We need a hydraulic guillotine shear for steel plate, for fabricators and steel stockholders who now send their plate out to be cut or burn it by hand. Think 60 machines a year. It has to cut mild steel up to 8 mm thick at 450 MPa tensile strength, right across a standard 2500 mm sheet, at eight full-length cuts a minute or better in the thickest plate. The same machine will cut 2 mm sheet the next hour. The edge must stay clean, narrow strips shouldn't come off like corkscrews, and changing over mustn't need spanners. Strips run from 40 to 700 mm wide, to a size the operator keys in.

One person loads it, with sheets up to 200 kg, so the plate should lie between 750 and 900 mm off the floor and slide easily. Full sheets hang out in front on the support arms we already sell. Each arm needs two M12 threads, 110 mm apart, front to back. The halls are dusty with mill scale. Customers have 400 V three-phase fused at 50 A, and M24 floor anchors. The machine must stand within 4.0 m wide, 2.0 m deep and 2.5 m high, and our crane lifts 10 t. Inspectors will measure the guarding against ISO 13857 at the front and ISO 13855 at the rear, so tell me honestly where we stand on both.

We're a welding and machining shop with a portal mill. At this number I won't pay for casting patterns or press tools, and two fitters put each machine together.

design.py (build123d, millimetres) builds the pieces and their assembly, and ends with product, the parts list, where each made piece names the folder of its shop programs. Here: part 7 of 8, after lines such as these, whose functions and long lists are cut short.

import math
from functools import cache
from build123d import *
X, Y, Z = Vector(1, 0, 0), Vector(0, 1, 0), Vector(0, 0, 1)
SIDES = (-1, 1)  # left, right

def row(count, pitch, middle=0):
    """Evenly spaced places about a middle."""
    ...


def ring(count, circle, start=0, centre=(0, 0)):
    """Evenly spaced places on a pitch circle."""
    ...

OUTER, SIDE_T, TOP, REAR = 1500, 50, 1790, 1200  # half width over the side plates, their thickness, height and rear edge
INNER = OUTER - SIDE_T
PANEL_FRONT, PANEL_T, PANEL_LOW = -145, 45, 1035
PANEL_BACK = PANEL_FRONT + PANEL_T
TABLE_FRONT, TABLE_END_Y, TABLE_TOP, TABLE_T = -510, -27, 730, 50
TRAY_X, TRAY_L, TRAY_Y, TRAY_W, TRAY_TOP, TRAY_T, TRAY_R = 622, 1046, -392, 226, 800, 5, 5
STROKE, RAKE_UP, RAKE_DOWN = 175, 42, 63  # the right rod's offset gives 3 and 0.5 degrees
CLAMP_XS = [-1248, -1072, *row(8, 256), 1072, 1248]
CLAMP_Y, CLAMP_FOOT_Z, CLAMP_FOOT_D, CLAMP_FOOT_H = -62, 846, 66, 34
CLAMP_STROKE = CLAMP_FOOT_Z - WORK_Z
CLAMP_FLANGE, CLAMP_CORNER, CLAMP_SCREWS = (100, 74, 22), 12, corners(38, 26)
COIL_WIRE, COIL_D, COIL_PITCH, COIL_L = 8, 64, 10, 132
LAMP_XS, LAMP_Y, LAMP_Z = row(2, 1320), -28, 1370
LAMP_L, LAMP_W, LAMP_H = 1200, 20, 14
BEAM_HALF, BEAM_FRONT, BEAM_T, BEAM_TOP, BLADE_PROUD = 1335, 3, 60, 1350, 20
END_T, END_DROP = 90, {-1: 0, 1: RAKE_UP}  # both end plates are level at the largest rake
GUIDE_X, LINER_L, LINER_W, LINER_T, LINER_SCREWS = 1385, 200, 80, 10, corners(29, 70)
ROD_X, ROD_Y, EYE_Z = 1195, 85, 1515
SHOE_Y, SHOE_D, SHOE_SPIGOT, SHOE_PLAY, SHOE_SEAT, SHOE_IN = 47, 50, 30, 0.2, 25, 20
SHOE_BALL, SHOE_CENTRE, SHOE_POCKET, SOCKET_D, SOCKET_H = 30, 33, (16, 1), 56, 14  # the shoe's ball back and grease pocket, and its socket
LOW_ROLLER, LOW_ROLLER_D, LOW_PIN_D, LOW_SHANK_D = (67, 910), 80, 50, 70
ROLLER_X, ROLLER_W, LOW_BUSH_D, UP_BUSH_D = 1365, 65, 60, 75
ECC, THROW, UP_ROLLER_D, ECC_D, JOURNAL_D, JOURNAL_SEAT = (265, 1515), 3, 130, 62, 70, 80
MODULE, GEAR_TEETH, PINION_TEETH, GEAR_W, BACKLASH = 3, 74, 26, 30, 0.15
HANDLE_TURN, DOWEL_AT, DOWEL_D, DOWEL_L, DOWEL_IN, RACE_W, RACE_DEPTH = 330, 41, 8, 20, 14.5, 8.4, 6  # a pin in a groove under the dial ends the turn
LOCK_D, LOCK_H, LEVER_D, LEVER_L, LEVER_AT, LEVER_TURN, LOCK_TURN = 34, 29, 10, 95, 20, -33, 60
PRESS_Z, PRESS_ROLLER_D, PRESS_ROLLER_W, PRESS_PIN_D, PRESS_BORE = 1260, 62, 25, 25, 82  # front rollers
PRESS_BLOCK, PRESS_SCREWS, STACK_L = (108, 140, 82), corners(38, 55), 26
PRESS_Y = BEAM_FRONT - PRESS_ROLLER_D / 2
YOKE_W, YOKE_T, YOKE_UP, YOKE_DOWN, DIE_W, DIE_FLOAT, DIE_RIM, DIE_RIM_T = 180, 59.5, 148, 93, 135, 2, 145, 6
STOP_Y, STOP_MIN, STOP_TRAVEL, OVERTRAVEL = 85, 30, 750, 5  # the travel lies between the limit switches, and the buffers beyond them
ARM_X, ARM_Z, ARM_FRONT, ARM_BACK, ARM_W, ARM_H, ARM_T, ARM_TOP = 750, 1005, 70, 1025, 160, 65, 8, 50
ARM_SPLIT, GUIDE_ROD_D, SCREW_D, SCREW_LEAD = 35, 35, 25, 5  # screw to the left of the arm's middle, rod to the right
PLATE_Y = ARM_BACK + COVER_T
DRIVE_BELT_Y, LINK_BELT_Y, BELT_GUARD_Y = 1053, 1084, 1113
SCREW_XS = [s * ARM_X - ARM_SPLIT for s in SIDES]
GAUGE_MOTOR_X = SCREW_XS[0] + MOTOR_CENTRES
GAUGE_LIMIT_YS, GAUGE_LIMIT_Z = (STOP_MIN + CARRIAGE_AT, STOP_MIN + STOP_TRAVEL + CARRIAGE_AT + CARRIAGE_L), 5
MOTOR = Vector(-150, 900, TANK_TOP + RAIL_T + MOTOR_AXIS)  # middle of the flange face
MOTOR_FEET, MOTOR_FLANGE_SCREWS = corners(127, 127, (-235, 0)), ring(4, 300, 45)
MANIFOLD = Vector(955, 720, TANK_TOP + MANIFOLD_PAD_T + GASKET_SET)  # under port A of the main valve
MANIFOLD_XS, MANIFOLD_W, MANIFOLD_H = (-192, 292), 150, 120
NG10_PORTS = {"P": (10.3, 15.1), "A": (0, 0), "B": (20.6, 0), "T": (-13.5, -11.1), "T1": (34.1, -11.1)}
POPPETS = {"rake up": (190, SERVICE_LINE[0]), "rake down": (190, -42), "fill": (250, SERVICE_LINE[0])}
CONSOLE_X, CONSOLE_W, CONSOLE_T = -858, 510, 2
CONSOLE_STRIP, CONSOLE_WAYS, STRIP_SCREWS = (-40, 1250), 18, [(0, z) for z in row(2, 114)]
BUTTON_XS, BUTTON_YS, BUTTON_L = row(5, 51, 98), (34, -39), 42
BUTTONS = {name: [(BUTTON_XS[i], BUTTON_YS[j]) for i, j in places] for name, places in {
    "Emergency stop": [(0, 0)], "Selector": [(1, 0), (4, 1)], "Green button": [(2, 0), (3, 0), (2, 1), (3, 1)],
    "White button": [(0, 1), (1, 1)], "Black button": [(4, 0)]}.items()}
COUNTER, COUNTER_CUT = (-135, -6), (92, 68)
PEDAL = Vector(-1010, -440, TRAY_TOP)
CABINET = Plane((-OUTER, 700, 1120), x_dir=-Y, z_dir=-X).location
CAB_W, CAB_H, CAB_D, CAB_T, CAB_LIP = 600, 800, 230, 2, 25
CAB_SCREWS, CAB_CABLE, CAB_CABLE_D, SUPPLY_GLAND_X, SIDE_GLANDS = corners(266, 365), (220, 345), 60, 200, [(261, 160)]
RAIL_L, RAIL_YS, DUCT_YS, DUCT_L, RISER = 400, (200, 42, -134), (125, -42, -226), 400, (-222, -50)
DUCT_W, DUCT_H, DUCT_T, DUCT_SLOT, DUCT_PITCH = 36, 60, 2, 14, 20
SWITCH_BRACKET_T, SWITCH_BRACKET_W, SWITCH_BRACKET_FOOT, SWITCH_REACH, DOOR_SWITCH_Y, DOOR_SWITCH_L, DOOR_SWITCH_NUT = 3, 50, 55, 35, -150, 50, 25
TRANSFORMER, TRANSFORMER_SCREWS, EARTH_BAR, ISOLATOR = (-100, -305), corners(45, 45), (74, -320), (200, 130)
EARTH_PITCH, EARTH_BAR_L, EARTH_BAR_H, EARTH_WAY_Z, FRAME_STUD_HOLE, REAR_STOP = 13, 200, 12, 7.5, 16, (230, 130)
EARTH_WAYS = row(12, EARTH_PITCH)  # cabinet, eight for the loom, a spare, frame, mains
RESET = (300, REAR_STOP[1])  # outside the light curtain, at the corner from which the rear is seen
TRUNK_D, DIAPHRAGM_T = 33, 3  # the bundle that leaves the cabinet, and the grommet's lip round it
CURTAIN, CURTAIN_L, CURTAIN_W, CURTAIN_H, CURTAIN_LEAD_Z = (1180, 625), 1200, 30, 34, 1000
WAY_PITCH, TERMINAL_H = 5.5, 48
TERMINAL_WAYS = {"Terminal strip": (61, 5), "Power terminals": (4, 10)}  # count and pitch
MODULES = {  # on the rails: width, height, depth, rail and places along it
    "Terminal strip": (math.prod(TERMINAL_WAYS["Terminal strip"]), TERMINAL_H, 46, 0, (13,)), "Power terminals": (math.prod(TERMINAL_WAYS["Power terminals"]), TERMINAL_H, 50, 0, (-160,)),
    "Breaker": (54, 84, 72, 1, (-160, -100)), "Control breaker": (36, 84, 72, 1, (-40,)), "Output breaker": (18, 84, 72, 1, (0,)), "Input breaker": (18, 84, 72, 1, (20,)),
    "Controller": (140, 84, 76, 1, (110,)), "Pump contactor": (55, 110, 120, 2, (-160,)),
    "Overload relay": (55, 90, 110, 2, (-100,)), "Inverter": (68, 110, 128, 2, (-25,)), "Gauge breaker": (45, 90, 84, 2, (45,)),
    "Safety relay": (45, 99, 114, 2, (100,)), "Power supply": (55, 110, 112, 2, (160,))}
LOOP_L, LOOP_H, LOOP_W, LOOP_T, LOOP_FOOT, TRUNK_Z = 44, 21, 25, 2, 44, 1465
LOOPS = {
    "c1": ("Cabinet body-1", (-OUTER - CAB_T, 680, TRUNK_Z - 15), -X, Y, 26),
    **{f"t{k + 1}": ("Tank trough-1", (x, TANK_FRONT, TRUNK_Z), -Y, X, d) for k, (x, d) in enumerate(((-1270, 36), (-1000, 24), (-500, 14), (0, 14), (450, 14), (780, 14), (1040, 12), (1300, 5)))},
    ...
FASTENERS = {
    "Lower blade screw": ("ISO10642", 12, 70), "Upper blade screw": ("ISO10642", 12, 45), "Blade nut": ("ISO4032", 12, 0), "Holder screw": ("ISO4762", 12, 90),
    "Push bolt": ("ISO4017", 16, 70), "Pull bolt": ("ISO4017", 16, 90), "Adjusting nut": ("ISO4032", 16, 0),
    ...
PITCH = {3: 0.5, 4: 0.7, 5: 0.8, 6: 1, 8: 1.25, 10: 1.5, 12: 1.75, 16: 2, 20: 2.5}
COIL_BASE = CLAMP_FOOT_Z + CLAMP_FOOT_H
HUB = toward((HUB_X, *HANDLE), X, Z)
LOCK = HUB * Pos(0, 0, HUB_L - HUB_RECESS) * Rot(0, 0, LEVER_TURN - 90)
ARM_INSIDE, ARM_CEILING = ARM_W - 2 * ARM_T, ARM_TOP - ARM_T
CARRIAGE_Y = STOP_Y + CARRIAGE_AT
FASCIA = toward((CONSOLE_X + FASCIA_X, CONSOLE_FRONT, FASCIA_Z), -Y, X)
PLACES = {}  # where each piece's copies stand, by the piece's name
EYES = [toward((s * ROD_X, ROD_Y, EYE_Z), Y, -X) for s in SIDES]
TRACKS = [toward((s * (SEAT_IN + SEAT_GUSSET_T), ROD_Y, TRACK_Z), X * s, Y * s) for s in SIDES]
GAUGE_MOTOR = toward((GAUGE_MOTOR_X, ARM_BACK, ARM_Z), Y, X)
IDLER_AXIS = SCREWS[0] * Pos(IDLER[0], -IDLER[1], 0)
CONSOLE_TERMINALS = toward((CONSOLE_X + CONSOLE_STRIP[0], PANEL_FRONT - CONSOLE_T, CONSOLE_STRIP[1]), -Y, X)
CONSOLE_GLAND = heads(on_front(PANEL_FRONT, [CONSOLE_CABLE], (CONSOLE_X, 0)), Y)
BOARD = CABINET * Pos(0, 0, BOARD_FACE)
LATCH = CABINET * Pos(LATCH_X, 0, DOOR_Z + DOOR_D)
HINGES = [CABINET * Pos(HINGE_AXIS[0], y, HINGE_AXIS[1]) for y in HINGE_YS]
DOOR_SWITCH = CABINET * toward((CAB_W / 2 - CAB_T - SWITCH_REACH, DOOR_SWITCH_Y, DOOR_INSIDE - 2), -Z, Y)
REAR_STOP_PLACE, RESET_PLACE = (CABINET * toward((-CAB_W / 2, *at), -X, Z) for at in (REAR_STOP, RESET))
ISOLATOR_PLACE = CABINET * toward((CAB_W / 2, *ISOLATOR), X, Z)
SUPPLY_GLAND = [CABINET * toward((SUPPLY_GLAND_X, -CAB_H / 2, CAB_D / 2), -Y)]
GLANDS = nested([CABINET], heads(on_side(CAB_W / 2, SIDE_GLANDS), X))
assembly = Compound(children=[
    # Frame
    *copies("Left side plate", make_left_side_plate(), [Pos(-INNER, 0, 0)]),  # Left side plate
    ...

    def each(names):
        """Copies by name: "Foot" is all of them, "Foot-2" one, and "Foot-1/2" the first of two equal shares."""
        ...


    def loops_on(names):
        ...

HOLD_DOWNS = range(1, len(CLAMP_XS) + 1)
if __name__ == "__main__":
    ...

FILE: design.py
    ENDS = {"left": 1, "right": 2}
    bodies = {
        "frame": [],
        "left rod": each("Slave piston, Slave piston seal, Slave piston band, Piston set screw-1, Slave rod, Rod yoke-1, Sensor flag-1, Flag screw-1/2, Yoke set screw-1, Yoke die-1, Die cover-1, Die screw-1/2, Eye bearing outer-1"),
        "right rod": each("Master piston, Master piston seal, Master piston band, Piston set screw-2, Master rod, Rod yoke-2, Sensor flag-2, Flag screw-2/2, Yoke set screw-2"),
        "die": each("Yoke die-2, Die cover-2, Die screw-2/2, Eye bearing outer-2"),
        "eye rings": each("Eye bearing inner"),
        "beam": each("Beam plate, Beam deck, Beam back, Beam rib, Beam knee, Left end plate, Right end plate, Clevis saddle, Clevis gusset, Front cheek, Rear cheek, Wrist pin, "
                     "Wrist pin screw, Grease nipple-1/2, Angled nipple, Drilling plug, Guide liner, Liner screw, Shoe socket, Upper blade-1, Upper blade screw, Gauge arm, Arm pad, Gauge arm screw, Front block, Rear block, "
                     "End block screw, Guide rod, Rod set screw, Front buffer, Buffer, Screw bearing outer, Fixed bearing outer, Idler stud, Idler washer, Idler nut, Motor plate, Bearing cover, Cover screw, Gauge motor, Gauge motor washer, Gauge motor screw, "
                     "Drive belt, Link belt, Encoder, Encoder screw, Guard spacer, Belt guard, Belt guard back, Belt guard screw, Gauge limit switch, Earth stud-5, Earth nut-6, " + loops_on("Gauge arm, Belt guard back")),
        "stop bar": each("Carriage, Carriage bush, Carriage wiper, Ball nut, Ball nut screw, Grease nipple-2/2, Stop face, Stop flange, Stop rib, Stop bar screw"),
        "left screw": each("Ball screw-1, Screw bearing inner-1, Fixed bearing inner-1/2, Tab washer-1, Screw lock nut-1, Pulley key-1, Pulley key-2, Screw pulley-1, Screw pulley-2, Pulley set screw-1/2"),
        "right screw": each("Ball screw-2, Screw bearing inner-2, Fixed bearing inner-2/2, Tab washer-2, Screw lock nut-2, Pulley key-3, Screw pulley-3, Pulley set screw-3, Encoder hub, Encoder set screw"),
        "gauge rotor": each("Gauge motor shaft, Motor pulley, Pulley set screw-4"),
        "idler": each("Idler roller"),
        "eccentrics": each("Eccentric, Cross shaft, Cross pin, Gear key, Roller collar, Gap gear"),
        "handle": each("Gap pinion, Handle key, Handle hub, Spoke"),
        "lock": each("Lock screw, Lock lever"),
        "pump rotor": each("Pump motor shaft, Motor hub, Coupling spider, Pump hub, Hub set screw, Pump shaft"),
        "door": each("Cabinet door, Door seal, Hinge door leaf, Latch barrel, Latch nut, Earth stud-2, Earth nut-2"),
        "latch": each("Latch spindle, Latch cam"),
        "treadle": each("Pedal treadle")}
    bodies |= {f"hold-down {k}": each(f"Hold-down ram-{k}, Hold-down seal-{k}") for k in HOLD_DOWNS}
    for end, k in ENDS.items():
        bodies |= {f"{end} lower roller": each(f"Lower roller-{k}, Lower roller bush-{k}"), f"{end} upper roller": each(f"Upper roller-{k}, Upper roller bush-{k}"),
                   f"{end} plunger": each(f"Plunger-{k}, Plunger pin-{k}, Pin set screw-{k}, Front roller hub-{k}"), f"{end} front roller": each(f"Front roller-{k}"),
                   f"{end} shoe": each(f"Thrust shoe-{k}")}

    def joint(name, kind, on, moves, at, axis, **more):
        return {"name": name, "type": kind, "on": on, "moves": moves, "at": list(at), "axis": list(axis), **more}

    LEFT_EYE, RIGHT_EYE = (eye.position for eye in EYES)
    GAUGE_RANGE = [STOP_MIN - OVERTRAVEL - STOP_Y, STOP_MIN + STOP_TRAVEL + OVERTRAVEL - STOP_Y]
    # The full stroke is free at the largest rake; at a smaller one the master ends it sooner, after 133 at 2 degrees and 70 at 0.5
    # The door has no stay: its latch holds it shut. The treadle's spring is inside the bought pedal.
    joints = [
        joint("stroke", "slide", "frame", "left rod", LEFT_EYE, Z, range=[-STROKE, 0], after={"rake": RAKE_UP}),
        joint("rake", "slide", "left rod", "right rod", RIGHT_EYE, Z, range=[-RAKE_DOWN, RAKE_UP]),
        joint("die", "slide", "right rod", "die", RIGHT_EYE, X, range=[-DIE_FLOAT, DIE_FLOAT]),
        joint("beam", "ball", "left rod", "eye rings", LEFT_EYE, Z, range={"tilt": [-1.6, 1.6], "lean": [-0.7, 0.7], "turn": [-0.1, 0.1]}),
        joint("float", "slide", "eye rings", "beam", LEFT_EYE, Y, range=[-7, 1]),
        joint("gauge", "slide", "beam", "stop bar", (0, CARRIAGE_Y, ARM_Z), Y, range=GAUGE_RANGE),
        joint("left screw", "hinge", "beam", "left screw", (SCREW_XS[0], ARM_BACK, ARM_Z), Y),
        joint("right screw", "hinge", "beam", "right screw", (SCREW_XS[1], ARM_BACK, ARM_Z), Y),
        joint("gauge rotor", "hinge", "beam", "gauge rotor", GAUGE_MOTOR.position, Y),
        joint("idler", "hinge", "beam", "idler", IDLER_AXIS.position + Y * LINK_BELT_Y, Y),
        joint("handle", "hinge", "frame", "handle", HUB.position, X, range=[-HANDLE_TURN, 0], after={"lock": LOCK_TURN}, holds_by=["Handle hub-1", "Handle bearing-1"]),
        joint("lock", "screw", "handle", "lock", LOCK.position, X, range=[0, LOCK_TURN], pitch=PITCH[12]),
        joint("eccentrics", "hinge", "frame", "eccentrics", (0, *ECC), X),
        joint("pump", "hinge", "frame", "pump rotor", MOTOR, X),
        joint("door", "hinge", "frame", "door", HINGES[0].position, Z, range=[-128, 0], after={"latch": 90}, holds_by="hand"),
        joint("latch", "hinge", "door", "latch", LATCH.position, X, range=[0, 90], holds_by=["Latch barrel-1", "Latch spindle-1"]),
        joint("pedal", "hinge", "frame", "treadle", PEDAL + (-60, 0, 30), Y, range=[0, 3.2], holds_by=["Pedal base-1", "Pedal treadle-1"])]
    joints += [joint(f"hold-down {k}", "slide", "frame", f"hold-down {k}", (x, CLAMP_Y, CLAMP_FOOT_Z), Z, range=[-CLAMP_STROKE, 0]) for k, x in zip(HOLD_DOWNS, CLAMP_XS)]
    for (end, k), s in zip(ENDS.items(), SIDES):
        joints += [joint(f"{end} lower roller", "hinge", "frame", f"{end} lower roller", (s * ROLLER_X, *LOW_ROLLER), X),
                   joint(f"{end} upper roller", "hinge", "eccentrics", f"{end} upper roller", (s * ROLLER_X, ECC[0] + THROW, ECC[1]), X),
                   joint(f"{end} plunger", "slide", "frame", f"{end} plunger", (s * GUIDE_X, PRESS_Y, PRESS_Z), Y, range=[-4, 0]),
                   joint(f"{end} front roller", "hinge", f"{end} plunger", f"{end} front roller", (s * GUIDE_X, PRESS_Y, PRESS_Z), X),
                   joint(f"{end} shoe", "hinge", "beam", f"{end} shoe", (s * (BEAM_HALF + END_T + SHOE_CENTRE), SHOE_Y, EYE_Z), Y, range=[-2, 2])]

    stops = [{"joint": "stroke", "at": 0, "between": ["Slave piston-1", "Slave barrel-1"]}, {"joint": "stroke", "at": -STROKE, "between": ["Slave piston-1", "Slave gland-1"]},
             {"joint": "rake", "at": RAKE_UP, "between": ["Master piston-1", "Master barrel-1"]},
             *[{"joint": "handle", "at": at, "between": ["Handle hub-1", "Handle stop pin-1"]} for at in (-HANDLE_TURN, 0)],
             *[{"joint": "gauge", "at": at, "between": ["Carriage-1", buffer]} for at, buffer in zip(GAUGE_RANGE, ("Front buffer-1", "Buffer-1"))]]
    couples = [
        {"follows": "eccentrics", "drive": "handle", "ratio": -PINION_TEETH / GEAR_TEETH, "between": ["Gap gear-1", "Gap pinion-1"]},
        {"follows": "left screw", "drive": "gauge", "ratio": -360 / SCREW_LEAD, "between": ["Ball screw-1", "Ball nut-1"], "unit": True},
        {"follows": "right screw", "drive": "left screw", "between": ["Screw pulley-3", "Screw pulley-2"], "belt": "Link belt-1"},
        {"follows": "idler", "drive": "left screw", "between": ["Idler roller-1", "Screw pulley-2"], "belt": "Link belt-1", "crossed": True},
        {"follows": "gauge rotor", "drive": "left screw", "between": ["Motor pulley-1", "Screw pulley-1"], "belt": "Drive belt-1"}]
    couples += [{"follows": f"{end} {level} roller", "drive": "stroke", "friction": True, "between": [f"{level.capitalize()} roller-{k}", each(f"Guide liner-{k}/2")[n]]}
                for end, k in ENDS.items() for n, level in enumerate(("lower", "upper", "front"))]
    followers = [{"joint": "float", "between": ["Guide liner-2", "Upper roller-1"], "toward": 1}, {"joint": "beam.lean", "between": ["Guide liner-1", "Lower roller-1"], "toward": -1},
                 *[{"joint": f"{end} plunger", "between": [f"Front roller-{k}", f"Guide liner-{3 * k}"], "toward": 1} for end, k in ENDS.items()],
                 *[{"joint": f"{end} shoe", "between": [f"Thrust shoe-{k}", f"Thrust way-{k}"], "pushed": True} for end, k in ENDS.items()]]
    springs = [{"copy": f"Disc spring stack-{k}", "from": ["frame", [s * GUIDE_X, PANEL_BACK, PRESS_Z]], "to": [f"{end} plunger", [s * GUIDE_X, PANEL_BACK + STACK_L, PRESS_Z]]}
               for (end, k), s in zip(ENDS.items(), SIDES)]
    springs += [{"copy": f"Hold-down spring-{k}", "from": ["frame", [x, CLAMP_Y, PANEL_LOW - CLAMP_FLANGE[2]]], "to": [f"hold-down {k}", [x, CLAMP_Y, CLAMP_FOOT_Z + CLAMP_FOOT_H]]}
                for k, x in zip(HOLD_DOWNS, CLAMP_XS)]

    # 18 MPa and 58 l/min: 409 kN on the master piston and 17 of weight, less the accumulator's 54 to 71 (filled to 55 bar).
    # Each hold-down presses with 6 kN before the sequence valve lets the beam start, and has 22.6 kN on its ram at full pressure.
    # The beam's weight makes 18 bar under the slave and 5 under the master: the holding valves (35 and 12 bar) keep it up with the pipes open or the accumulator dumped.
    # Less rake: the main valve stays at rest, and the right end sinks by its weight at about 11 mm/s. The rake down poppet drains 12 l/min, half of what shuts the burst valve,
    #   and the master's top takes 15 of the pump's idling 58 l/min through the make-up valve, ahead of the filter.
    # The pump takes 120 N m for the 2 s of a rated cut, and about 80 as the root mean square of its cycle.
    # The stroke is driven by both cylinders in series, and its rating holds downward; the accumulator lifts the beam, and springs the hold-downs
    drives = [
        {"joint": "stroke", "by": ["Slave barrel-1", "Slave piston-1"], "rated": 354000, "peak": 354000, "speed": 42, "brake": True},
        {"joint": "rake", "by": ["Master barrel-1", "Master piston-1"], "rated": 46000, "peak": 46000, "speed": 15, "brake": True, "with": "stroke"},  # beyond this the slave gives way
        {"joint": "gauge", "by": ["Gauge motor-1", "Gauge motor shaft-1"], "rated": 8400, "peak": 16000, "speed": 37.5, "brake": True},
        {"joint": "pump", "by": ["Pump motor-1", "Pump motor shaft-1"], "rated": 98, "peak": 225, "speed": 8760, "brake": False},
        *[{"joint": f"hold-down {k}", "by": [f"Hold-down barrel-{k}", f"Hold-down ram-{k}"], "rated": 22600, "peak": 22600, "speed": 64, "brake": False} for k in HOLD_DOWNS]]

    # ======== Order of assembly
    def put(names, way=None, travel=0, **more):
        """One step for each of the names."""
        how = {"from": list(way), "travel": travel} if way else {}
        return [{"put": each(name), **how, **more} for name in names.split(", ")]

    def together(names, way=None, travel=0):
        """The parts of a bought unit."""
        return [put(names, way, travel)[0] | {"put": each(names)}]

    def led(names, *moves):
        return put(names, path=[list(move) for move in moves])

    def axially(names, travel=None, then=()):
        """Each copy comes along its own z, a screw from just beyond its length; then gives its further way out."""
        steps = []
        for name in names.split(", "):
            ways = {}
            for copy in each(name):
                piece, _, k = copy.rpartition("-")
                way = (PLACES[piece][int(k) - 1] * Pos(0, 0, 1)).position - PLACES[piece][int(k) - 1].position
                ways.setdefault(tuple(round(v * math.copysign(1, travel or 1), 4) for v in way), []).append(copy)
            far = abs(travel or FASTENERS[piece][2] + 2)
            steps += [{"put": same, "path": [list(move) for move in (Vector(way) * far, *then)]} for way, same in ways.items()]
        return steps

    def group(name, steps, *moves, **more):
        """Built aside, then led in along the moves."""
        return [{"group": name, "steps": steps}, {"put": [f"@{name}"], "path": [list(move) for move in moves], **more}]

    def hold_down(k):
        ram, screwed = put(f"Hold-down ram-{k}") + put(f"Hold-down seal-{k}", Z, 20), {"lead": COIL_PITCH, "at": [CLAMP_XS[k - 1], CLAMP_Y, COIL_BASE]}
        return group(f"hold-down {k}", put(f"Hold-down barrel-{k}") + put(f"Hold-down O-ring-{k}", Z, 10) + put(f"Hold-down spring-{k}", -Z, 120, **screwed)
                     + group(f"ram {k}", ram, Z * -140, **screwed), Y * -500)

    def cylinder(name, k):
        gland = put(f"{name} gland") + put(f"{name} back-up ring", in_place="opened") + put(f"{name} gland O-ring", Z, 40)
        gland += put(f"{name} rod band, {name} rod seal, {name} wiper", in_place="opened")
        rod = put(f"{name} rod") + put(f"{name} piston", Z, 60) + axially(f"Piston set screw-{k}", 65) + put(f"{name} piston seal, {name} piston band", in_place="opened")
        eye = put(f"Rod yoke-{k}") + put(f"Yoke die-{k}", -Y, 70) + together(f"Eye bearing outer-{k}, Eye bearing inner-{k}", Y, 60) + put(f"Die cover-{k}", Y, 20) + axially(f"Die screw-{k}/2")
        return group(f"{name} cylinder", put(f"{name} barrel") + put(f"Cylinder flange-{k}", Z, 370) + group(f"{name} rod", rod, Z * -340)
                     + group(f"{name} gland", gland, Z * -280) + group(f"{name} eye", eye, Z * -60) + axially(f"Yoke set screw-{k}"), Z * 400)

    def gauge_arm(k):
        bearings = [f"{kind} bearing inner-{n}, {kind} bearing outer-{n}" for kind, n in (("Screw", k), ("Fixed", 2 * k - 1), ("Fixed", 2 * k))]
        carriage = put(f"Carriage-{k}") + put(f"Carriage bush-{2 * k - 1}, Carriage wiper-{2 * k - 1}", -Y, 50) + put(f"Carriage bush-{2 * k}, Carriage wiper-{2 * k}", Y, 50)
        carriage += together(f"Ball screw-{k}, Ball nut-{k}", Y, 200) + axially(f"Ball nut screw-{k}/2") + axially(f"Grease nipple-{2 + k}", 20) + put(f"Guide rod-{k}", -Y, 900)
        carriage += put(f"Front buffer-{k}", -Y, 60) + put(f"Buffer-{k}", Y, 70) + together(bearings[0], -Y, 20) + put(f"Front block-{k}", -Y, 35) + put(f"Rear block-{k}", Y, 120)
        carriage += together(bearings[1], Y, 110) + together(bearings[2], Y, 100) + put(f"Tab washer-{k}, Screw lock nut-{k}", Y, 80) + axially(f"Rod set screw-{k}/2", 30)
        welded = axially(loops_on("Gauge arm"), 10) if k == 1 else []
        return group(f"gauge arm {k}", put(f"Gauge arm-{k}") + put(f"Arm pad-{k}/2", Z, 20) + welded + group(f"slide {k}", carriage, Z * -100) + axially(f"End block screw-{k}/2"), Z * -30, Y * 1200)

    frame_steps = [
        *put("Left side plate"), *put("Main web", Y, 1300), *put("Right side plate", X, 100), *put("Bed shelf", -Y, 400), *put("Bed rib", Z, 400), *put("Front web", -Y, 400),
        *put("Table plate", -Y, 500), *put("Adjusting strip", -Y, 500), *put("Left pad, Middle pad, Right pad", Z, 50), *put("Front panel", -Y, 100),
        *axially(loops_on("Front panel"), 1400), *put("Hold-down seat, Lamp bracket", Y, 1300),
        *put("Cylinder seat", Z, 100), *put("Seat gusset, Seat rib, Jack lug", Y, 1300), *put("Lifting lug-1/2, Foot-1/2, Frame stud", -X, 50), *put("Lifting lug-2/2, Foot-2/2", X, 50),
        *put("Tank trough", Y, 600), *put("Tank baffle", Z, 600), *group("tank lid", put("Tank lid") + put("Return tube", -Z, 20), Z * 500),
        *put("Motor rail, Manifold pad, Clamp pad, Rear beam", Z, 300), *axially(loops_on("Left side plate, Right side plate, Seat gusset, Tank trough, Tank lid") + ", Earth stud-4", 10)]
    blade_steps = group("lower blade", put("Blade holder") + put("Blade-1", Y, 30) + axially("Lower blade screw") + axially("Blade nut", 20), Y * 1350)
    blade_steps += axially("Holder screw", 110, [Y * 1350])
    for k, bolt in enumerate(each("Push bolt, Pull bolt")):
        blade_steps += group(f"adjuster {k + 1}", put(bolt) + put(f"Adjusting nut-{k + 1}", Y, 80), Y * -95)
    beam_steps = [
        *put("Beam plate"), *put("Beam deck", Y, 50), *put("Beam rib", Z, 250), *put("Beam knee", -Z, 150), *put("Beam back, Clevis gusset, Clevis saddle, Front cheek, Rear cheek", Z, 250),
        *put("Left end plate", -X, 50), *put("Right end plate", X, 50), *axially("Earth stud-5, Shoe socket, Thrust shoe", 30), *axially("Grease nipple-1/2", 8), *axially("Drilling plug"), *axially("Guide liner", 20), *axially("Liner screw"),
        *put("Upper blade-1", -Y, 30), *axially("Upper blade screw")]
    ABOVE = Y * 150, Z * 200, Y * 350, Z * 500  # over the jack lugs, and between the cylinder seats and the tank
    guide_steps = [*axially("Large plug-1, Large plug-2", 16, [Y * 1400]), *axially("Thrust way", 50), *axially("Way screw")]
    for k in ENDS.values():
        plunger = put(f"Plunger-{k}") + together(f"Front roller hub-{k}, Front roller-{k}", Y, 70) + put(f"Plunger pin-{k}", X, 100) + axially(f"Pin set screw-{k}")
        guide_steps += led(f"Plunger housing-{k}", *ABOVE) + led(f"Housing screw-{k}/2", *ABOVE) + led(f"Disc spring stack-{k}", *ABOVE) + group(f"plunger {k}", plunger, *ABOVE)
    guide_steps += group("beam", beam_steps, Y * 52, Z * -490, Y * 1250)
    # The jack screws press the beam 4 forward against the disc springs while the rear rollers go in or come out; then they are backed off and locked.
    for k in ENDS.values():
        guide_steps += group(f"jack {k}", put(f"Jack screw-{k}") + put(f"Jack nut-{k}", -Y, 150), Y * 160, Z * 600)
    for k in ENDS.values():
        guide_steps += group(f"lower roller {k}", put(f"Lower roller-{k}") + axially(f"Lower roller bush-{k}", 70), Y * 100)
    guide_steps += [*axially("Roller pin", 150), *axially("Roller pin screw"), *axially("Roller circlip", -12),
                    *cylinder("Slave", 1), *cylinder("Master", 2), *axially("Cylinder screw"), *axially("Wrist pin, Wrist pin screw, Angled nipple", 370, [Z * 500]), *axially("Eccentric bush", 60)]
    for k, hub in ((2, "Gap gear"), (1, "Roller collar")):
        guide_steps += group(f"upper roller {k}", put(f"Upper roller-{k}") + axially(f"Upper roller bush-{k}", 70), Y * 200) + led(hub, Y * 226, Z * 600)
        guide_steps += group(f"eccentric {k}", put(f"Eccentric-{k}") + put(f"Gear key-{k}", Y, 15), X * SIDES[k - 1] * 300)
        guide_steps += led("Cross shaft", X * -62, Y * 200) if k == 2 else []
    guide_steps += [
        *led("Cross pin", Y * 200, Z * 600), *axially("Eccentric shim, Eccentric cap", 30), *axially("Eccentric cap screw"),
        *group("handle bearing", put("Handle bearing") + put("Handle bush-1", -X, 45) + put("Handle bush-2, Handle stop pin", X, 45), X * 180), *axially("Handle bearing screw"),
        *led("Gap pinion", X * -275, Y * 200, Z * 600), *put("Handle key", Z, 15), *put("Handle hub", X, 40), *axially("Spoke", 25), *put("Lock screw", X, 40), *axially("Lock lever", 40),
        *put("Sensor flag", Y, 100), *axially("Flag screw"),
        *group("shadow wire", put("Shadow wire") + put("Shadow post-1", -X, 30) + put("Shadow post-2", X, 30) + axially("Shadow wire nut", 10), Z * -40, Y * -500),
        *axially("Shadow post washer, Shadow post screw", 18, [Z * -60, Y * -500]),
        *[step for k in HOLD_DOWNS for step in hold_down(k)], *axially("Hold-down screw")]
    gauge_steps = [
        *gauge_arm(1), *gauge_arm(2), *axially("Gauge arm screw"), *axially("Gauge limit switch", 15),
        *group("stop bar", put("Stop flange") + put("Stop face", -Y, 20) + put("Stop rib", -Z, 120), Y * 1200), *axially("Stop bar screw"),
        *group("gauge motor", put("Motor plate") + together("Gauge motor, Gauge motor shaft", -Y, 50) + axially("Gauge motor washer", 5) + axially("Gauge motor screw"), Y * 330),
        *put("Bearing cover", Y, 80), *axially("Cover screw"), *group("guard back", put("Belt guard back") + axially(loops_on("Belt guard back"), 10), Y * 120),
        *together("Encoder, Encoder hub", Y, 70), *axially("Encoder screw, Encoder set screw"),
        *put("Pulley key", X, 8), *put("Motor pulley, Screw pulley-1, Screw pulley-2, Screw pulley-3", Y, 70), *axially("Pulley set screw", 32),
        *put("Drive belt, Link belt", in_place="wound"),  # endless belts, slipped over the pulleys while slack, before motor and idler are drawn tight
        *together("Idler stud, Idler roller", Y, 90), *axially("Idler washer, Idler nut", 20),
        *axially("Guard spacer", 12), *put("Belt guard", Y, 90), *axially("Belt guard screw")]
    pump_steps = [
        *together("Pump motor, Pump motor shaft"), *put("Motor hub", X, 70), *axially("Hub set screw-1", 22), *put("Coupling spider", X, 30), *put("Bell housing", X, 140),
        *[step for k, (y, z) in enumerate(MOTOR_FLANGE_SCREWS) for step in led(f"Bell bolt-{k + 1}", X * -37, (0, y, z))],
        *group("pump", together("Pump, Pump shaft") + put("Pump hub", -X, 35) + axially("Hub set screw-2", 32), X * 70), *axially("Pump bolt"), *put("Suction pipe", -Z, 25), *put("Suction collar", -Z, 170), *put("Strainer", -Z, 25)]
    manifold_steps = [
        *put("Manifold"), *axially("Eye bolt", 20), *axially("Large plug-3, Large plug-4, Small plug, Fitting 22-7", 15), *axially("Make-up valve, Relief valve, Sequence valve, Poppet valve, Orifice, Valve O-ring, Main valve", 35), *axially("Valve screw"),
        *axially("Fitting 22-5, Fitting 15-2, Fitting 10-2, Fitting 10-3, Fitting 28-2, Fitting 28-3", 15)]
    oil_steps = [
        *axially("Slave holding valve, Master holding valve, Burst valve", 16),
        *axially("Fitting 15-1, Fitting 10-1, Fitting 22-1, Fitting 22-2, Fitting 22-3, Fitting 22-4, Bleed screw, Sight glass, Drain valve, Filler breather", 16),
        *put("Hatch gasket, Hatch", Z, 50), *axially("Hatch screw"),
        *put("Hold-down pipe", Z, 15), *put("Rake pipe", -X, 15), *led("Return pipe, Link pipe, Feed pipe", Y * 15, Z * 700), *put("Manifold gasket", Z, 20),
        *group("manifold", manifold_steps, Y * 20, Z * 400), *axially("Manifold screw"),
        *put("Return filter", Z, 500), *axially("Filter screw"), *axially("Fitting 28-4", 15), *put("Tank pipe", Y, 15),
        *group("safety block", put("Safety block") + put("Drain O-ring", -Z, 10) + axially("Fitting 22-6, Fitting 10-4, Pressure gauge-2", 15), Y * 15, Z * 400), *axially("Safety block screw"), *put("Fill pipe", Y, 15),
        *led("Pipe clamp half-1/2", X * 35, Z * -13, Y * -90), *put("Pipe clamp half-2/2", Z, 30), *axially("Pipe clamp screw"),
        *group("power unit", pump_steps, Z * 500), *axially("Motor bolt-1, Motor bolt-3", then=[Y * -75, Z * 400]),
        *axially("Motor bolt-2, Motor bolt-4", then=[Y * 250]), *axially("Fitting 28-1", 15), *put("Pump pipe, Gauge pipe, Gauge connector, Pressure gauge-1", Z, 15),
        *put("Accumulator", Z, 300), *put("Accumulator strap", Z, 520), *axially("Strap bolt")]
    # Studs and cable loops are welded on before their pieces are painted.
    fascia_steps = [*put("Fascia"), *axially("Legend plate", 5), *axially(", ".join(BUTTONS), 45), *axially("Ring nut", 45), *together("Counter, Counter window", -Y, 90), *axially("Counter clip", -90)]
    board_steps = [*put("Mounting plate"), *axially("DIN rail", 20), *axially("Rail screw"), *axially(", ".join(MODULES), 20), *axially("Wiring duct, Riser duct, Transformer, Earth bar", 130),
                   *axially("Duct screw, Transformer screw, Earth bar screw"), *axially("Duct cover", 130)]
    door_steps = [*put("Cabinet door"), *axially("Earth stud-2, Earth nut-2", 20), *together("Latch barrel, Latch spindle", -X, 30), *put("Latch nut, Latch cam", X, 30)]

    control_steps = [
        *group("console", put("Console shell") + put("Fascia nut", Y, 5) + put("Console back", Y, 10) + put("Console cheek-1", -X, 10) + put("Console cheek-2", X, 10)
               + axially("Console gland", 15) + axially("Console gland nut", 35, [Z * 124, Y * -200]), Y * -50),
        *axially("Console screw"), *led("Console terminals", Y * -35, Z * 114, Y * -200), *axially("Terminal screw", 20),
        *group("cabinet", put("Cabinet body") + put("Cabinet roof", Z, 30) + put("Cabinet floor", -Z, 30) + axially("Board post", 20) + axially(loops_on("Cabinet body"), 30, [X * -220])
               + led("Switch bracket", Y * 40, X * -100) + axially("Earth stud-1, Earth stud-3", 30, [X * -150]), X * -50), *axially("Cabinet screw"), *axially("Cable grommet", 260),
        *group("mounting plate", board_steps, X * -250), *axially("Board screw"), *axially("Supply gland, Cable gland", 15),
        *axially("Supply gland nut, Gland nut", 40, [X * -200]), *axially("Isolator knob", 20), *axially("Isolator", -30, [X * -200]),
        *axially("Door switch", 30, [Y * 70, X * -100]), *axially("Earth nut-1, Earth nut-3", 30, [X * -150]), *axially("Earth nut-4", 60, [Z * 40, Y * 50, X * -200]),
        *axially("Rear stop disc", 5), *axially("Rear stop, Reset button", 45), *axially("Rear stop nut, Reset nut", 45, [X * -200])]
    closing_steps = [
        *[step for k, s in enumerate(SIDES, 1) for step in axially(f"Position sensor-{k}", 2, [Y * 100, Z * -110, X * s * -330, Y * -100, Z * 700])
          + axially(f"Position sensor screw-{k}/2", 300, [Z * 600])],
        *group("fascia", fascia_steps, Y * -100), *axially("Fascia trim", 10), *axially("Fascia screw"),
        *group("door", door_steps, Y * 14, X * -60), *together("Hinge pin leaf, Hinge door leaf", Y, 20), *put("Door seal", in_place="poured")]
    guard_steps = [*put("Middle bracket"), *put("Guard bar, Guard rail", X, 1520), *put("End bracket-1", -X, 40), *put("End bracket-2", X, 40), *axially("Bar screw")]
    table_steps = [*axially("Arm bolt"), *axially("Panel screw"), *group("guard", guard_steps, Y * -400), *axially("Guard screw")]
    for k in ENDS.values():
        tray = put(f"Ball tray-{k}") + put(f"Tray post-{k}/2", -Z, 20) + put(f"Tray end-{2 * k - 1}", -X, 20) + put(f"Tray end-{2 * k}", X, 20)
        table_steps += group(f"tray {k}", tray + put(f"Ball unit-{k}/2", Z, 25) + axially(f"Ball unit screw-{k}/2"), Z * 50)
    table_steps += [*axially("Tray screw"), *together("Pedal base, Pedal treadle", Z, 30), *put("Chute", Y, 1250), *axially("Chute screw"),
                    *[step for k, s in enumerate(SIDES, 1) for step in led(f"Cut line lamp-{k}", Z * 20, X * s * -400, Z * 600)], *axially("Lamp screw", 600),
                    *axially("Earth nut-5, Earth nut-6, Curtain receiver, Curtain sender", 20), *axially("Curtain screw")]

    # ======== Wiring
    # Supplies: 400 V three-phase, 32 A, by the floor gland to the isolator; transformer 230 V, 1.4 A; from it 24 V DC, 10 A, for all controls.
    # 24 V: a 6 A breaker for coils and contactors, and a 3 A breaker for sensors, buttons, counter and lamps.
    # Pump motor, 29 A: breaker, contactor, overload relay; cable 4x6. The contactor's coil hangs on one chain:
    #   safety relay -SAFE- overload contact -READY- black button (break) -LATCH- green button, or the contactor's own make contact -RUN- coil -0V.
    # Both stop buttons in series, the light curtain and the door switch have two channels to the safety relay. It arms only on the reset button, with the
    #   contactor's mirror contact shut (FEEDBACK). SAFE feeds that chain, all of the controller's outputs and the inverter's safe torque off input.
    # Cut and adjust coils, 1.3 A, and the rake up, rake down and fill coils, 0.8 A: one output of the controller each; 2x0.75. Lamps, 1 A: 2x0.75.
    # Gauge motor, 1.3 A: breaker and inverter; its 24 V brake: the controller; 6x0.75 screened. Encoder and gauge switches: the controller, which runs the stop
    #   to the size keyed in at the counter, always from behind, the last 3 at 1.5 mm/s (CREEP), stops it at either switch, and blocks the cut meanwhile.
    # Position sensors, 3x0.25 screened: the controller's analogue inputs. Their difference is the rake, which the counter shows and which ends at 0.5 and 3 degrees.
    #   The stroke ends when either piston is 6 above its gland, with the blades crossed over the whole cut; the left rod's top is home.
    # Pedal, buttons and selectors: the controller's inputs; the counter: its RS-485 pair; 18x0.75 screened, in twisted pairs.
    #   Rake and fill buttons live only with the selector at "setting", which blocks the pedal.
    # Each field cable has its own +24V and 0V ways on the terminal strip; links in twin ferrules loop the supply from way to way.
    # Earth: 10 mm2 to the bar on the mounting plate, and from it to a stud each on cabinet and frame; 6 mm2 across the door's hinge and from the frame to the beam.
    #   Both motors, transformer, power supply, inverter, console, pedal and the 0 V bond each have a wire and a way of their own on the bar.
    COLOURS = ["brown", "blue", "black", "grey", "white", "red", "yellow", "green", "violet", "orange", "pink"]
    SIZES = {"4x6": 13.4, "6x0.75 screened flex": 8.1, "18x0.75 screened": 12.7, "3x0.75": 5.7, "2x0.75": 5.4, "3x0.25 flex": 4.3, "4x0.25 flex": 4.8, "3x0.25 screened": 4.8,
             "4x0.25 screened flex": 5.3, "2x0.25": 4.2}
    GROUPS = {  # on the terminal strip, from the rear: for each cable its far end, size, current and nets
        "coils": [(name, "2x0.75", amps, [name.upper(), "0V"]) for name, amps in (("cut", 1.3), ("adjust", 1.3), ("rake up", 0.8), ("rake down", 0.8), ("fill", 0.8))],
        "pump power": [("pump", "4x6", 29, ["U1", "V1", "W1", "PE"])],
        "gauge power": [("gauge", "6x0.75 screened flex", 1.3, ["U2", "V2", "W2", "PE", "BRAKE", "0V"])],
        "gauge signals": [("encoder", "4x0.25 screened flex", 0.1, ["+24V", "0V", "A", "B"]), *[(name, "3x0.25 flex", 0.1, ["+24V", "0V", name.upper()]) for name in ("near", "far")]],
        "controls": [("console", "18x0.75 screened", 0.3, ["+24V", "0V", "PE", "STOP 1", "STOP 2", "READY", "LATCH", "RUN", "SINGLE", "REPEAT", "SETTING", "MORE RAKE", "LESS RAKE", "CHARGE",
                                                  "FORWARD", "BACK", "D+", "D-"])],
        "sensors": [("lamp", "2x0.75", 1, ["+24V", "0V"]), ("receiver", "4x0.25 flex", 0.15, ["+24V", "0V", "CURTAIN A", "CURTAIN B"]), ("sender", "2x0.25", 0.1, ["+24V", "0V"]),
                    *[(f"{name} rod", "3x0.25 screened", 0.1, ["+24V", "0V", name.upper()]) for name in ENDS]],
        "pedal input": [("pedal", "3x0.75", 0.1, ["+24V", "PEDAL", "PE"])]}

    STRIP, used = {}, dict.fromkeys(TERMINAL_WAYS, 0)  # each group's middle on the rail, its nets, its terminals and their pitch
    for title, members in GROUPS.items():
        nets, block = [net for member in members for net in member[3]], "Power terminals" if title == "pump power" else "Terminal strip"
        count, pitch = TERMINAL_WAYS[block]
        STRIP[title] = MODULES[block][4][0] + (used[block] + (len(nets) - count) / 2) * pitch, nets, f"{block}-1", pitch
        used[block] += len(nets)

    TIES = {tag: {"tie": f"Cable loop-{k + 1}", "at": list(Vector(foot) + stands * (LOOP_H + bundle / 2)), "along": list(way)}
            for k, (tag, (_, foot, stands, way, bundle)) in enumerate(LOOPS.items())}

    def end(on, by, at, way, **more):
        return {"on": on, "by": by, "at": list(at), "out": list(way), **more}

    def harness(name, groups, ends, runs, more=()):
        """Cables from those groups of the terminal strip to their far ends, tied to the loops that the runs name."""
        cables, ends = list(more), dict.fromkeys(groups) | ends
        for title in groups:
            middle, _, block, pitch = STRIP[title]
            ends[title], pin = end(block, "ferrule", (BOARD * Pos(middle, RAIL_YS[0] + TERMINAL_H / 2, 26)).position, Z, row=list(-Y), pitch=pitch), 0
            for far, size, amps, nets in GROUPS[title]:
                cores = [[net, str(pin + k + 1), str(k + 1), "green-yellow" if net == "PE" else COLOURS[k % len(COLOURS)], 0 if net == "PE" else amps] for k, net in enumerate(nets)]
                cables.append({"kind": f"{size} cable", "d": SIZES[size], "from": title, "to": far, "cores": cores})
                pin += len(nets)
        named = {stop for run in runs for stop in (run["via"] if isinstance(run, dict) else run) if isinstance(stop, str)}
        holds = {tag: tie for tag, tie in TIES.items() if tag in named}
        holds |= {f"gland {k + 1}": {"by": f"Cable gland-{k + 1}", "at": list((place * Pos(0, 0, 8)).position), "along": list(Y)} for k, place in enumerate(GLANDS) if f"gland {k + 1}" in named}
        if "console gland" in named:
            holds["console gland"] = {"by": "Console gland-1", "at": list((CONSOLE_GLAND[0] * Pos(0, 0, 8)).position), "along": list(Y)}
        if "fork" in named:
            holds |= {"fork": {"at": [-OUTER - 85, 570, TRUNK_Z - 5], "along": list(Y)}, "split": {"at": [-1225, 582, TRUNK_Z], "along": list(X)},
                      "grommet": {"by": "Cable grommet-1", "at": list((CABINET * Pos(*CAB_CABLE, CAB_T + DIAPHRAGM_T / 2)).position), "along": list(X)}}
        return {"name": name, "after": each("Curtain screw")[-1], "ends": ends, "holds": holds, "runs": runs, "cables": cables}

    def tied(*stops):
        return {"via": list(stops), "cover": "ties"}

    VALVE_TOP = MANIFOLD + Z * MANIFOLD_H
    LAMP_AXIS = Vector(0, LAMP_Y, LAMP_Z + LAMP_H / 2)
    # The pedal's lead reaches the floor before the machine; on the tray, five turns of it lie coiled.
    HANK = [[x, y, TRAY_TOP + 35 - 0.53 * k] for k, (x, y) in enumerate((ring(12, 96, 180, (-935, -333)) * 5)[:-2])]
    OVER_TABLE = [[x, y, TABLE_TOP + 4] for x, y in ((-1520, 30), (-1490, -80), (-1420, -165), (-1310, -200), (-1150, -200))]
    harnesses = [
        harness("Machine", ["controls", "sensors", "coils", "pump power", "gauge power", "gauge signals"], {
            "pump": end("Pump motor-1", "screw", MOTOR + (-260, 0, 185), -X),
            **{name: end("Main valve-1", "screw", VALVE_TOP + (NG10_PORTS["P"][0] + s * 75, -16.6, 96), -Y) for name, s in zip(("cut", "adjust"), SIDES)},
            **{name: end(f"Poppet valve-{k + 1}", "lead", VALVE_TOP + (x, y - 13.5, 54), Z) for k, (name, (x, y)) in enumerate(POPPETS.items())},
            "gauge": end("Gauge motor-1", "screw", (GAUGE_MOTOR_X + 95, ARM_BACK - 150, ARM_Z + 20), -Y),
            "encoder": end("Encoder-1", "lead", (SCREW_XS[1] - 29, PLATE_Y + 14, ARM_Z), -X),
            **{name: end(f"Gauge limit switch-{k + 1}", "lead", (-ARM_X - ARM_INSIDE / 2 - 49, y, ARM_Z + GAUGE_LIMIT_Z), -X) for k, (name, y) in enumerate(zip(("near", "far"), GAUGE_LIMIT_YS))},
            "console": end("Console terminals-1", "ferrule", (CONSOLE_TERMINALS * Pos(12, 0, 16)).position, X, row=list(Z), pitch=WAY_PITCH),
            "lamp": end("Cut line lamp-1", "lead", LAMP_AXIS + (-900, 0, LAMP_H / 2), Z),
            **{f"{name} rod": end(f"Position sensor-{k}", "M12 4", place.position, X * -s) for (name, k), place, s in zip(ENDS.items(), TRACKS, SIDES)},
            **{name: end(f"Curtain {name}-1", "lead", (s * (INNER - CURTAIN_H / 2), CURTAIN[0] - CURTAIN_W / 2, CURTAIN_LEAD_Z), -Y) for name, s in zip(("receiver", "sender"), SIDES)}},
            [tied("c1", 128, "fork", 133, "grommet", 275, "t1", 45, "split", 230, "t2", 506, "t3", 506, "t4", 456, "t5", 335, "t6", 265, "t7"),
             tied("c1", 193, "coils"), ["c1", 243, "pump power"], ["c1", 158, "gauge power"], ["c1", 132, "gauge signals"], ["fork", 170, "controls"], ["fork", 130, "sensors"],
             ["t2", 530, [-830, 590, 1560], [-790, 680, 1610], "m1", 755, [-770, 1010, 1680], [-660, 920, 1885], "pump"],
             ["t6", 410, [880, 585, 1640], "cut"], ["t7", 415, [1090, 570, 1640], "adjust"],
             *[["t7", length, [x, 585, 1620], [x, 630, 1770], name] for length, x, name in zip((480, 470, 525), (1110, 1140, 1200), POPPETS)],
             tied("split", 575, [-1100, 540, 1520], "g1", 405, [-930, -20, 1660], "p1", 147, "p2"),
             ["g1", 235, [-905, 135, 1665], [-925, 88, 1642], "left rod"], ["t7", 460, [1110, 545, 1480], [980, 430, 1570], "g2", 275, [930, 130, 1635], "right rod"],
             ["p2", 345, [-860, -55, 1270], [-750, -48, 1240], "console gland", 240, [-770, -210, 1245], "console"], ["p1", 155, "lamp"],
             {"via": ["split", 660, [-1130, 560, 1330], [-1330, 620, 1200], "u1", 620, "a1"], "cover": "spiral"}, ["a1", 500, [-640, 880, 1130], [-480, 790, 1080], "gauge"],
             ["a1", 610, [-640, 960, 1110], [-440, 1000, 1090], "e1", 415, "e2", 415, "e3", 205, "encoder"], ["a1", 305, [-880, 900, 1080], "far"],
             ["a1", 415, [-820, 880, 1085], [-880, 800, 1040], "a2", 375, "a3", 215, "near"],
             ["split", 700, [-1150, 560, 1400], [-1400, 590, 1200], "r1", 335, "r2", 145, "receiver"],
             ["t7", 265, "t8", 545, [1400, 590, 1400], [1415, 610, 1210], "r3", 335, "r4", 145, "sender"]]),
        harness("Second lamp", [], {name: end(f"Cut line lamp-{k + 1}", "lead", LAMP_AXIS + X * s * (LAMP_XS[1] - LAMP_L / 2), X * -s) for k, (name, s) in enumerate(zip("ab", SIDES))},
                [["a", 122, list(LAMP_AXIS + Z * 8), "b"]], [{"kind": "2x0.75 cable", "d": SIZES["2x0.75"], "from": "a", "to": "b", "amps": 0.5}]),
        harness("Pedal", ["pedal input"], {"pedal": end("Pedal base-1", "lead", PEDAL + (-40, 50, 12), Y)},
                [["pedal input", 225, "gland 1", 262, "o2", 400, "o1"],
                 {"via": ["o1", 2625, [-1526, 180, 820], [-1526, 125, 755], *OVER_TABLE, [-1085, -205, 755], [-1030, -225, 805], [-995, -270, 832], *HANK,
                          [-1020, -290, 815], [-1050, -330, 816], "pedal"], "dressed": True}])]

    def loom(name, after, ends, forks, runs, circuits):
        """Single wires. Each net goes from end to end of its chain; where an end has no way for it yet, or is marked with +, it takes the next free one."""
        wires = []
        for nets, size, amps, chain in circuits:
            for net in nets.split(", "):
                pins = []
                for k, stop in enumerate(chain.split(", ")):
                    tag, own = stop.rstrip("+"), net.split(">")[-1 if k else 0]
                    ways = ends[tag]["nets"]
                    fresh = own not in ways or tag != stop
                    ways += [own] * fresh
                    pins.append(f"{tag}.{len(ways) if fresh else ways.index(own) + 1}")
                wires += [[net, a, b, size, amps] for a, b in zip(pins, pins[1:])]
        ends = {tag: end(e["on"], e["by"], e["at"], e["out"], row=list(e["row"]), pitch=round(e["width"] / len(e["nets"]), 1)) for tag, e in ends.items()}
        holds = {tag: {"at": list(at), "along": list(way)} for tag, (at, way) in forks.items()}
        return {"name": name, "after": each(after)[-1], "ends": ends, "holds": holds, "runs": runs, "wires": wires}

    def terminals(on, at, way, across, width, nets=(), by="ferrule"):
        return {"on": on, "by": by, "at": at, "out": way, "row": across, "width": width, "nets": list(nets)}

    LOOM_Z = 32

    def on_board(x, y, z=LOOM_Z):
        return (BOARD * Pos(x, y, z)).position

    DEVICES = {"main": "Breaker-1", "pump fuse": "Breaker-2", "control fuse": "Control breaker-1", "pump": "Pump contactor-1", "overload": "Overload relay-1", "inverter": "Inverter-1",
               "gauge fuse": "Gauge breaker-1", "safety": "Safety relay-1", "supply": "Power supply-1", "output fuse": "Output breaker-1", "input fuse": "Input breaker-1",
               "stroke": "Controller-1", "axes": "Controller-1"}  # the controller has two terminal blocks a side
    PHASE, TAP_OFF, BRANCH, CONTROL, EARTH = "10 mm2 black", "6 mm2 black", "1.5 mm2 black", "0.75 mm2 blue", "green-yellow"
    COILS, FED = (", ".join(f"{far} ways" for title in titles for far, *_ in GROUPS[title]) for titles in (["coils"], ["gauge signals", "controls", "sensors"]))
    CABINET_CIRCUITS = [  # nets, wire, current and chain; "in" is a device's upper side, "ways" are a field cable's on the strip
        ("L1, L2, L3", PHASE, 32, "isolator, main in"), ("L11, L12, L13", PHASE, 29, "main out, pump fuse in"), ("L11, L12, L13", TAP_OFF, 1.3, "main out, gauge fuse in"),
        ("L11, L12", TAP_OFF, 0.8, "pump fuse in, control fuse in"), ("L21, L22, L23", PHASE, 29, "pump fuse out, pump in"), ("L31, L32, L33", PHASE, 29, "pump out, overload in"),
        ("U1, V1, W1", PHASE, 29, "overload out, pump ways"), ("L41, L42, L43", BRANCH, 1.3, "gauge fuse out, inverter in"),
        ("U2, V2, W2", BRANCH, 1.3, "inverter out, gauge ways"), ("L51, L52", BRANCH, 0.8, "control fuse out, transformer"), ("X1, X2", "1.5 mm2 red", 1.4, "transformer, supply in"),
        ("DC", "2.5 mm2 blue", 6.4, "supply out, input fuse in, output fuse in"), ("OUTPUT FEED", CONTROL, 4, "output fuse out, safety out"),
        ("+24V", CONTROL, 2.4, f"input fuse out, stroke in, {FED}, pedal ways"), ("+24V", CONTROL, 0.3, "input fuse out, safety in, pump in, reset"),
        ("0V", CONTROL, 1, "supply out, safety out, inverter out, pump out"), ("0V", CONTROL, 4, f"supply out, {COILS}, gauge ways, {FED}, stroke in"),
        ("STOP 1, STOP 2", CONTROL, 0.1, "console ways, rear stop"), ("STOP 3, STOP 4", CONTROL, 0.1, "rear stop, safety in"),
        ("CURTAIN A, CURTAIN B", CONTROL, 0.1, "receiver ways, safety out"),
        ("+24V", CONTROL, 0.1, "pedal ways, door switch"), ("0V", CONTROL, 0.1, "pump out, door switch"), ("DOOR A, DOOR B", CONTROL, 0.1, "door switch, safety in"),
        ("RESET", CONTROL, 0.1, "reset, safety in"), ("FEEDBACK", CONTROL, 0.1, "pump in, safety in"),
        ("SAFE", CONTROL, 4, "safety in, stroke out, overload in, inverter out"),
        ("READY", CONTROL, 0.3, "overload out, console ways"), ("LATCH", CONTROL, 0.3, "console ways, pump in"), ("RUN", CONTROL, 0.3, "stroke in, console ways, pump in, pump out"),
        ("PEDAL", CONTROL, 0.1, "pedal ways, stroke in"), ("SINGLE, REPEAT, SETTING, MORE RAKE, LESS RAKE, CHARGE", CONTROL, 0.1, "console ways, stroke in"),
        ("FORWARD, BACK, D+, D-", CONTROL, 0.1, "console ways, axes in"), ("A, B", CONTROL, 0.1, "encoder ways, axes in"),
        *[(far.split()[0].upper(), CONTROL, 0.1, f"{far} ways, axes in") for far in ("near", "far", "left rod", "right rod")],
        ("ADVANCE, RETRACT, CREEP", CONTROL, 0.1, "axes out, inverter in"), ("BRAKE", CONTROL, 0.8, "axes out, gauge ways"),
        *[(nets[0], CONTROL, amps, f"stroke out, {far} ways") for far, _, amps, nets in GROUPS["coils"]],
        *[("PE", f"1.5 mm2 {EARTH}", 0, f"earth+, {tag}") for tag in ("transformer", "supply in", "inverter in", "gauge ways", "console ways", "pedal ways")],
        ("PE", f"6 mm2 {EARTH}", 0, "earth+, pump ways"), ("0V>PE", f"1.5 mm2 {EARTH}", 0, "supply out+, earth+")]
    cabinet_ends, duct_of = {}, {}  # each end, and the duct that it is wired from
    for title, (middle, nets, block, pitch) in STRIP.items():
        edge = middle - len(nets) * pitch / 2
        for far, _, _, own in GROUPS[title]:
            width = len(own) * pitch
            cabinet_ends[f"{far} ways"], duct_of[f"{far} ways"] = terminals(block, on_board(edge + width / 2, RAIL_YS[0] - TERMINAL_H / 2), -Z, -Y, width, own), 0
            edge += width
    for tag, copy in DEVICES.items():
        piece, _, k = copy.rpartition("-")
        width, height, _, rail, xs = MODULES[piece]
        blocks = [other for other in DEVICES if DEVICES[other] == copy]
        width /= len(blocks)
        middle = row(len(blocks), width, xs[int(k) - 1])[blocks.index(tag)]
        for side, s in (("in", 1), ("out", -1)):
            cabinet_ends[f"{tag} {side}"] = terminals(copy, on_board(middle, RAIL_YS[rail] + s * height / 2), Z * s, -Y, width - 4)
            duct_of[f"{tag} {side}"] = rail - (s > 0)
    cabinet_ends |= {"transformer": terminals("Transformer-1", on_board(TRANSFORMER[0], TRANSFORMER[1] + 12, 115), Z, -Y, 70),
                     "earth": terminals("Earth bar-1", on_board(EARTH_BAR[0] + (EARTH_WAYS[1] + EARTH_WAYS[8]) / 2, EARTH_BAR[1] + 6, EARTH_WAY_Z), Z, -Y, 8 * EARTH_PITCH),
                     "isolator": terminals("Isolator-1", (ISOLATOR_PLACE * Pos(0, 0, -CAB_T - 62)).position, Y, Z, 45),
                     "door switch": terminals("Door switch-1", (DOOR_SWITCH * Pos(0, 0, DOOR_SWITCH_L)).position, X, Z, 7.5, by="lead")}
    cabinet_ends["rear stop"] = terminals("Rear stop-1", (REAR_STOP_PLACE * Pos(0, 0, 1 - BUTTON_L)).position, -Y, Z, 15)
    cabinet_ends["reset"] = terminals("Reset button-1", (RESET_PLACE * Pos(0, 0, -BUTTON_L)).position, -Y, Z, 15)
    duct_of |= {"transformer": 2, "earth": 2}
    FORK_XS = row(4, 90, -62)
    cabinet_forks = {f"duct {n + 1} {k + 1}": (on_board(x, y), -Y) for n, y in enumerate(DUCT_YS) for k, x in enumerate(FORK_XS)}
    cabinet_runs = [{"via": [f"duct {n + 1} {k + 1}", 91, f"duct {n + 1} {k + 2}"], "in": f"Wiring duct-{n + 1}"} for n in range(3) for k in range(3)]
    cabinet_runs += [{"via": [f"duct {n + 1} 1", DUCT_YS[n] - DUCT_YS[n + 1] + 21, *[list(on_board(RISER[0], y)) for y in (DUCT_YS[n] - 30, DUCT_YS[n + 1] + 30)], f"duct {n + 2} 1"], "in": "Riser duct-1"} for n in range(2)]
    cabinet_runs.append({"via": ["duct 1 4", 243, list(on_board(DUCT_L / 2, DUCT_YS[0])), "isolator"], "dressed": True})
    cabinet_runs.append({"via": ["duct 3 4", 319, list(on_board(DUCT_L / 2 + 15, DUCT_YS[2])), list(on_board(CAB_W / 2 - 40, DOOR_SWITCH_Y - 30, 70)), "door switch"], "dressed": True})
    for tag, at, length in (("rear stop", REAR_STOP, 190), ("reset", RESET, 260)):
        way = (RISER[0], DUCT_YS[0] + 17), (RISER[0], DUCT_YS[0] + 50), (RISER[0] + 15, at[0] - 10, 90)
        cabinet_runs.append({"via": ["duct 1 1", length, *[list(on_board(*p)) for p in way], tag], "dressed": True})
    for tag, n in duct_of.items():  # along the duct, and out through the nearest slot
        at, y = (BOARD.inverse() * Pos(cabinet_ends[tag]["at"])).position, DUCT_YS[n]
        slot = round(at.X / DUCT_PITCH) * DUCT_PITCH
        k = max(1, sum(x < slot - 35 for x in FORK_XS))
        way = [(slot - 14, y), (slot, y + math.copysign(DUCT_W / 2 - 2, at.Y - y))]
        length = round(slot - FORK_XS[k - 1] + abs(at.Y - y) + 0.6 * abs(at.Z - LOOM_Z) - (24 if tag == "earth" else 12))  # less the ferrules, their fan and the corner
        cabinet_runs.append({"via": [f"duct {n + 1} {k}", length, *[list(on_board(*p)) for p in way], tag], "dressed": True})

    BUTTON_NETS = {"Emergency stop": ["STOP 1, STOP 2"], "Selector": ["SINGLE, REPEAT", "SETTING"], "Green button": ["LATCH, RUN", "CHARGE", "MORE RAKE", "LESS RAKE"],
                   "White button": ["FORWARD", "BACK"], "Black button": ["READY, LATCH"]}
    console_ends = {"strip": terminals("Console terminals-1", (CONSOLE_TERMINALS * Pos(-12, 0, 16)).position, -X, Z, CONSOLE_WAYS * WAY_PITCH, STRIP["controls"][1]),
                    "counter": terminals("Counter-1", (FASCIA * Pos(*COUNTER, CONSOLE_T - 85)).position, Y, X, 40)}
    console_forks = {f"column {k + 1}": ((FASCIA * Pos(x - 25, 0, -BUTTON_L - 45)).position, X) for k, x in enumerate(BUTTON_XS)}
    console_forks["rise"] = (CONSOLE_TERMINALS * Pos(-75, 50, 22)).position, Z
    console_runs = [["strip", 85, "rise", 75, "counter"], ["rise", 125, "column 1"], *[[f"column {k}", 54, f"column {k + 1}"] for k in range(1, len(BUTTON_XS))]]
    console_circuits = [("+24V, 0V, PE, D+, D-", CONTROL, 0.2, "strip, counter")]
    for name, places in BUTTONS.items():
        for copy, at, nets in zip(each(name), places, BUTTON_NETS[name]):
            console_ends[copy] = terminals(copy, (FASCIA * Pos(*at, CONSOLE_T + 1 - BUTTON_L)).position, Y, X, 15)
            console_runs.append([f"column {BUTTON_XS.index(at[0]) + 1}", 70, copy])
            console_circuits.append((nets, CONTROL, 0.2, f"strip, {copy}"))
    setters, buttons = each("Green button")[1:], sorted(each(", ".join(BUTTONS)), key=lambda copy: console_ends[copy]["at"].X)
    console_circuits += [("+24V", CONTROL, 0.5, ", ".join(["counter", *[copy for copy in buttons if copy not in each("Green button, Black button")]])),
                         ("SETTING", CONTROL, 0.2, ", ".join(["Selector-2", *setters]))]
    harnesses += [loom("Cabinet", "Earth bar screw", cabinet_ends, cabinet_forks, cabinet_runs, CABINET_CIRCUITS),
                  loom("Console", "Curtain screw", console_ends, console_forks, console_runs, console_circuits)]

    INLET = SUPPLY_GLAND[0].position
    MAINS = {"L1": "brown", "L2": "black", "L3": "grey", "PE": EARTH}
    harnesses.append({
        "name": "Mains", "after": each("Curtain screw")[-1],
        "ends": {"mains": {"by": "open", "at": list(INLET - Z * 130), "out": list(Z)}, "jacket": {"by": "strip", "at": list(INLET + Z * 40), "along": list(Z)},
                 "isolator": end("Isolator-1", "ferrule", (ISOLATOR_PLACE * Pos(0, 37, -CAB_T - 31)).position, -Z, row=list(X), pitch=15),
                 "earth": end("Earth bar-1", "ferrule", on_board(EARTH_BAR[0] + EARTH_WAYS[-1], EARTH_BAR[1] + 6, EARTH_WAY_Z), Z)},
        "holds": {"gland": {"by": "Supply gland-1", "at": list(INLET - Z * 8), "along": list(Z)}, "c2": TIES["c2"]},
        "runs": [["mains", 122, "gland", 48, "jacket"], {"via": ["jacket", 335, "c2", 200, "isolator"], "cover": "sleeve"}, ["jacket", 250, "earth"]],
        "cables": [{"kind": "4x10 cable", "d": 16.6, "from": "mains", "to": "jacket",
                    "cores": [[net, str(k + 1), str(k + 1), colour, 0 if net == "PE" else 32] for k, (net, colour) in enumerate(MAINS.items())]}],
        "wires": [[net, f"jacket.{k + 1}", "earth.1" if net == "PE" else f"isolator.{k + 1}", f"10 mm2 {colour}", 0 if net == "PE" else 32] for k, (net, colour) in enumerate(MAINS.items())]})
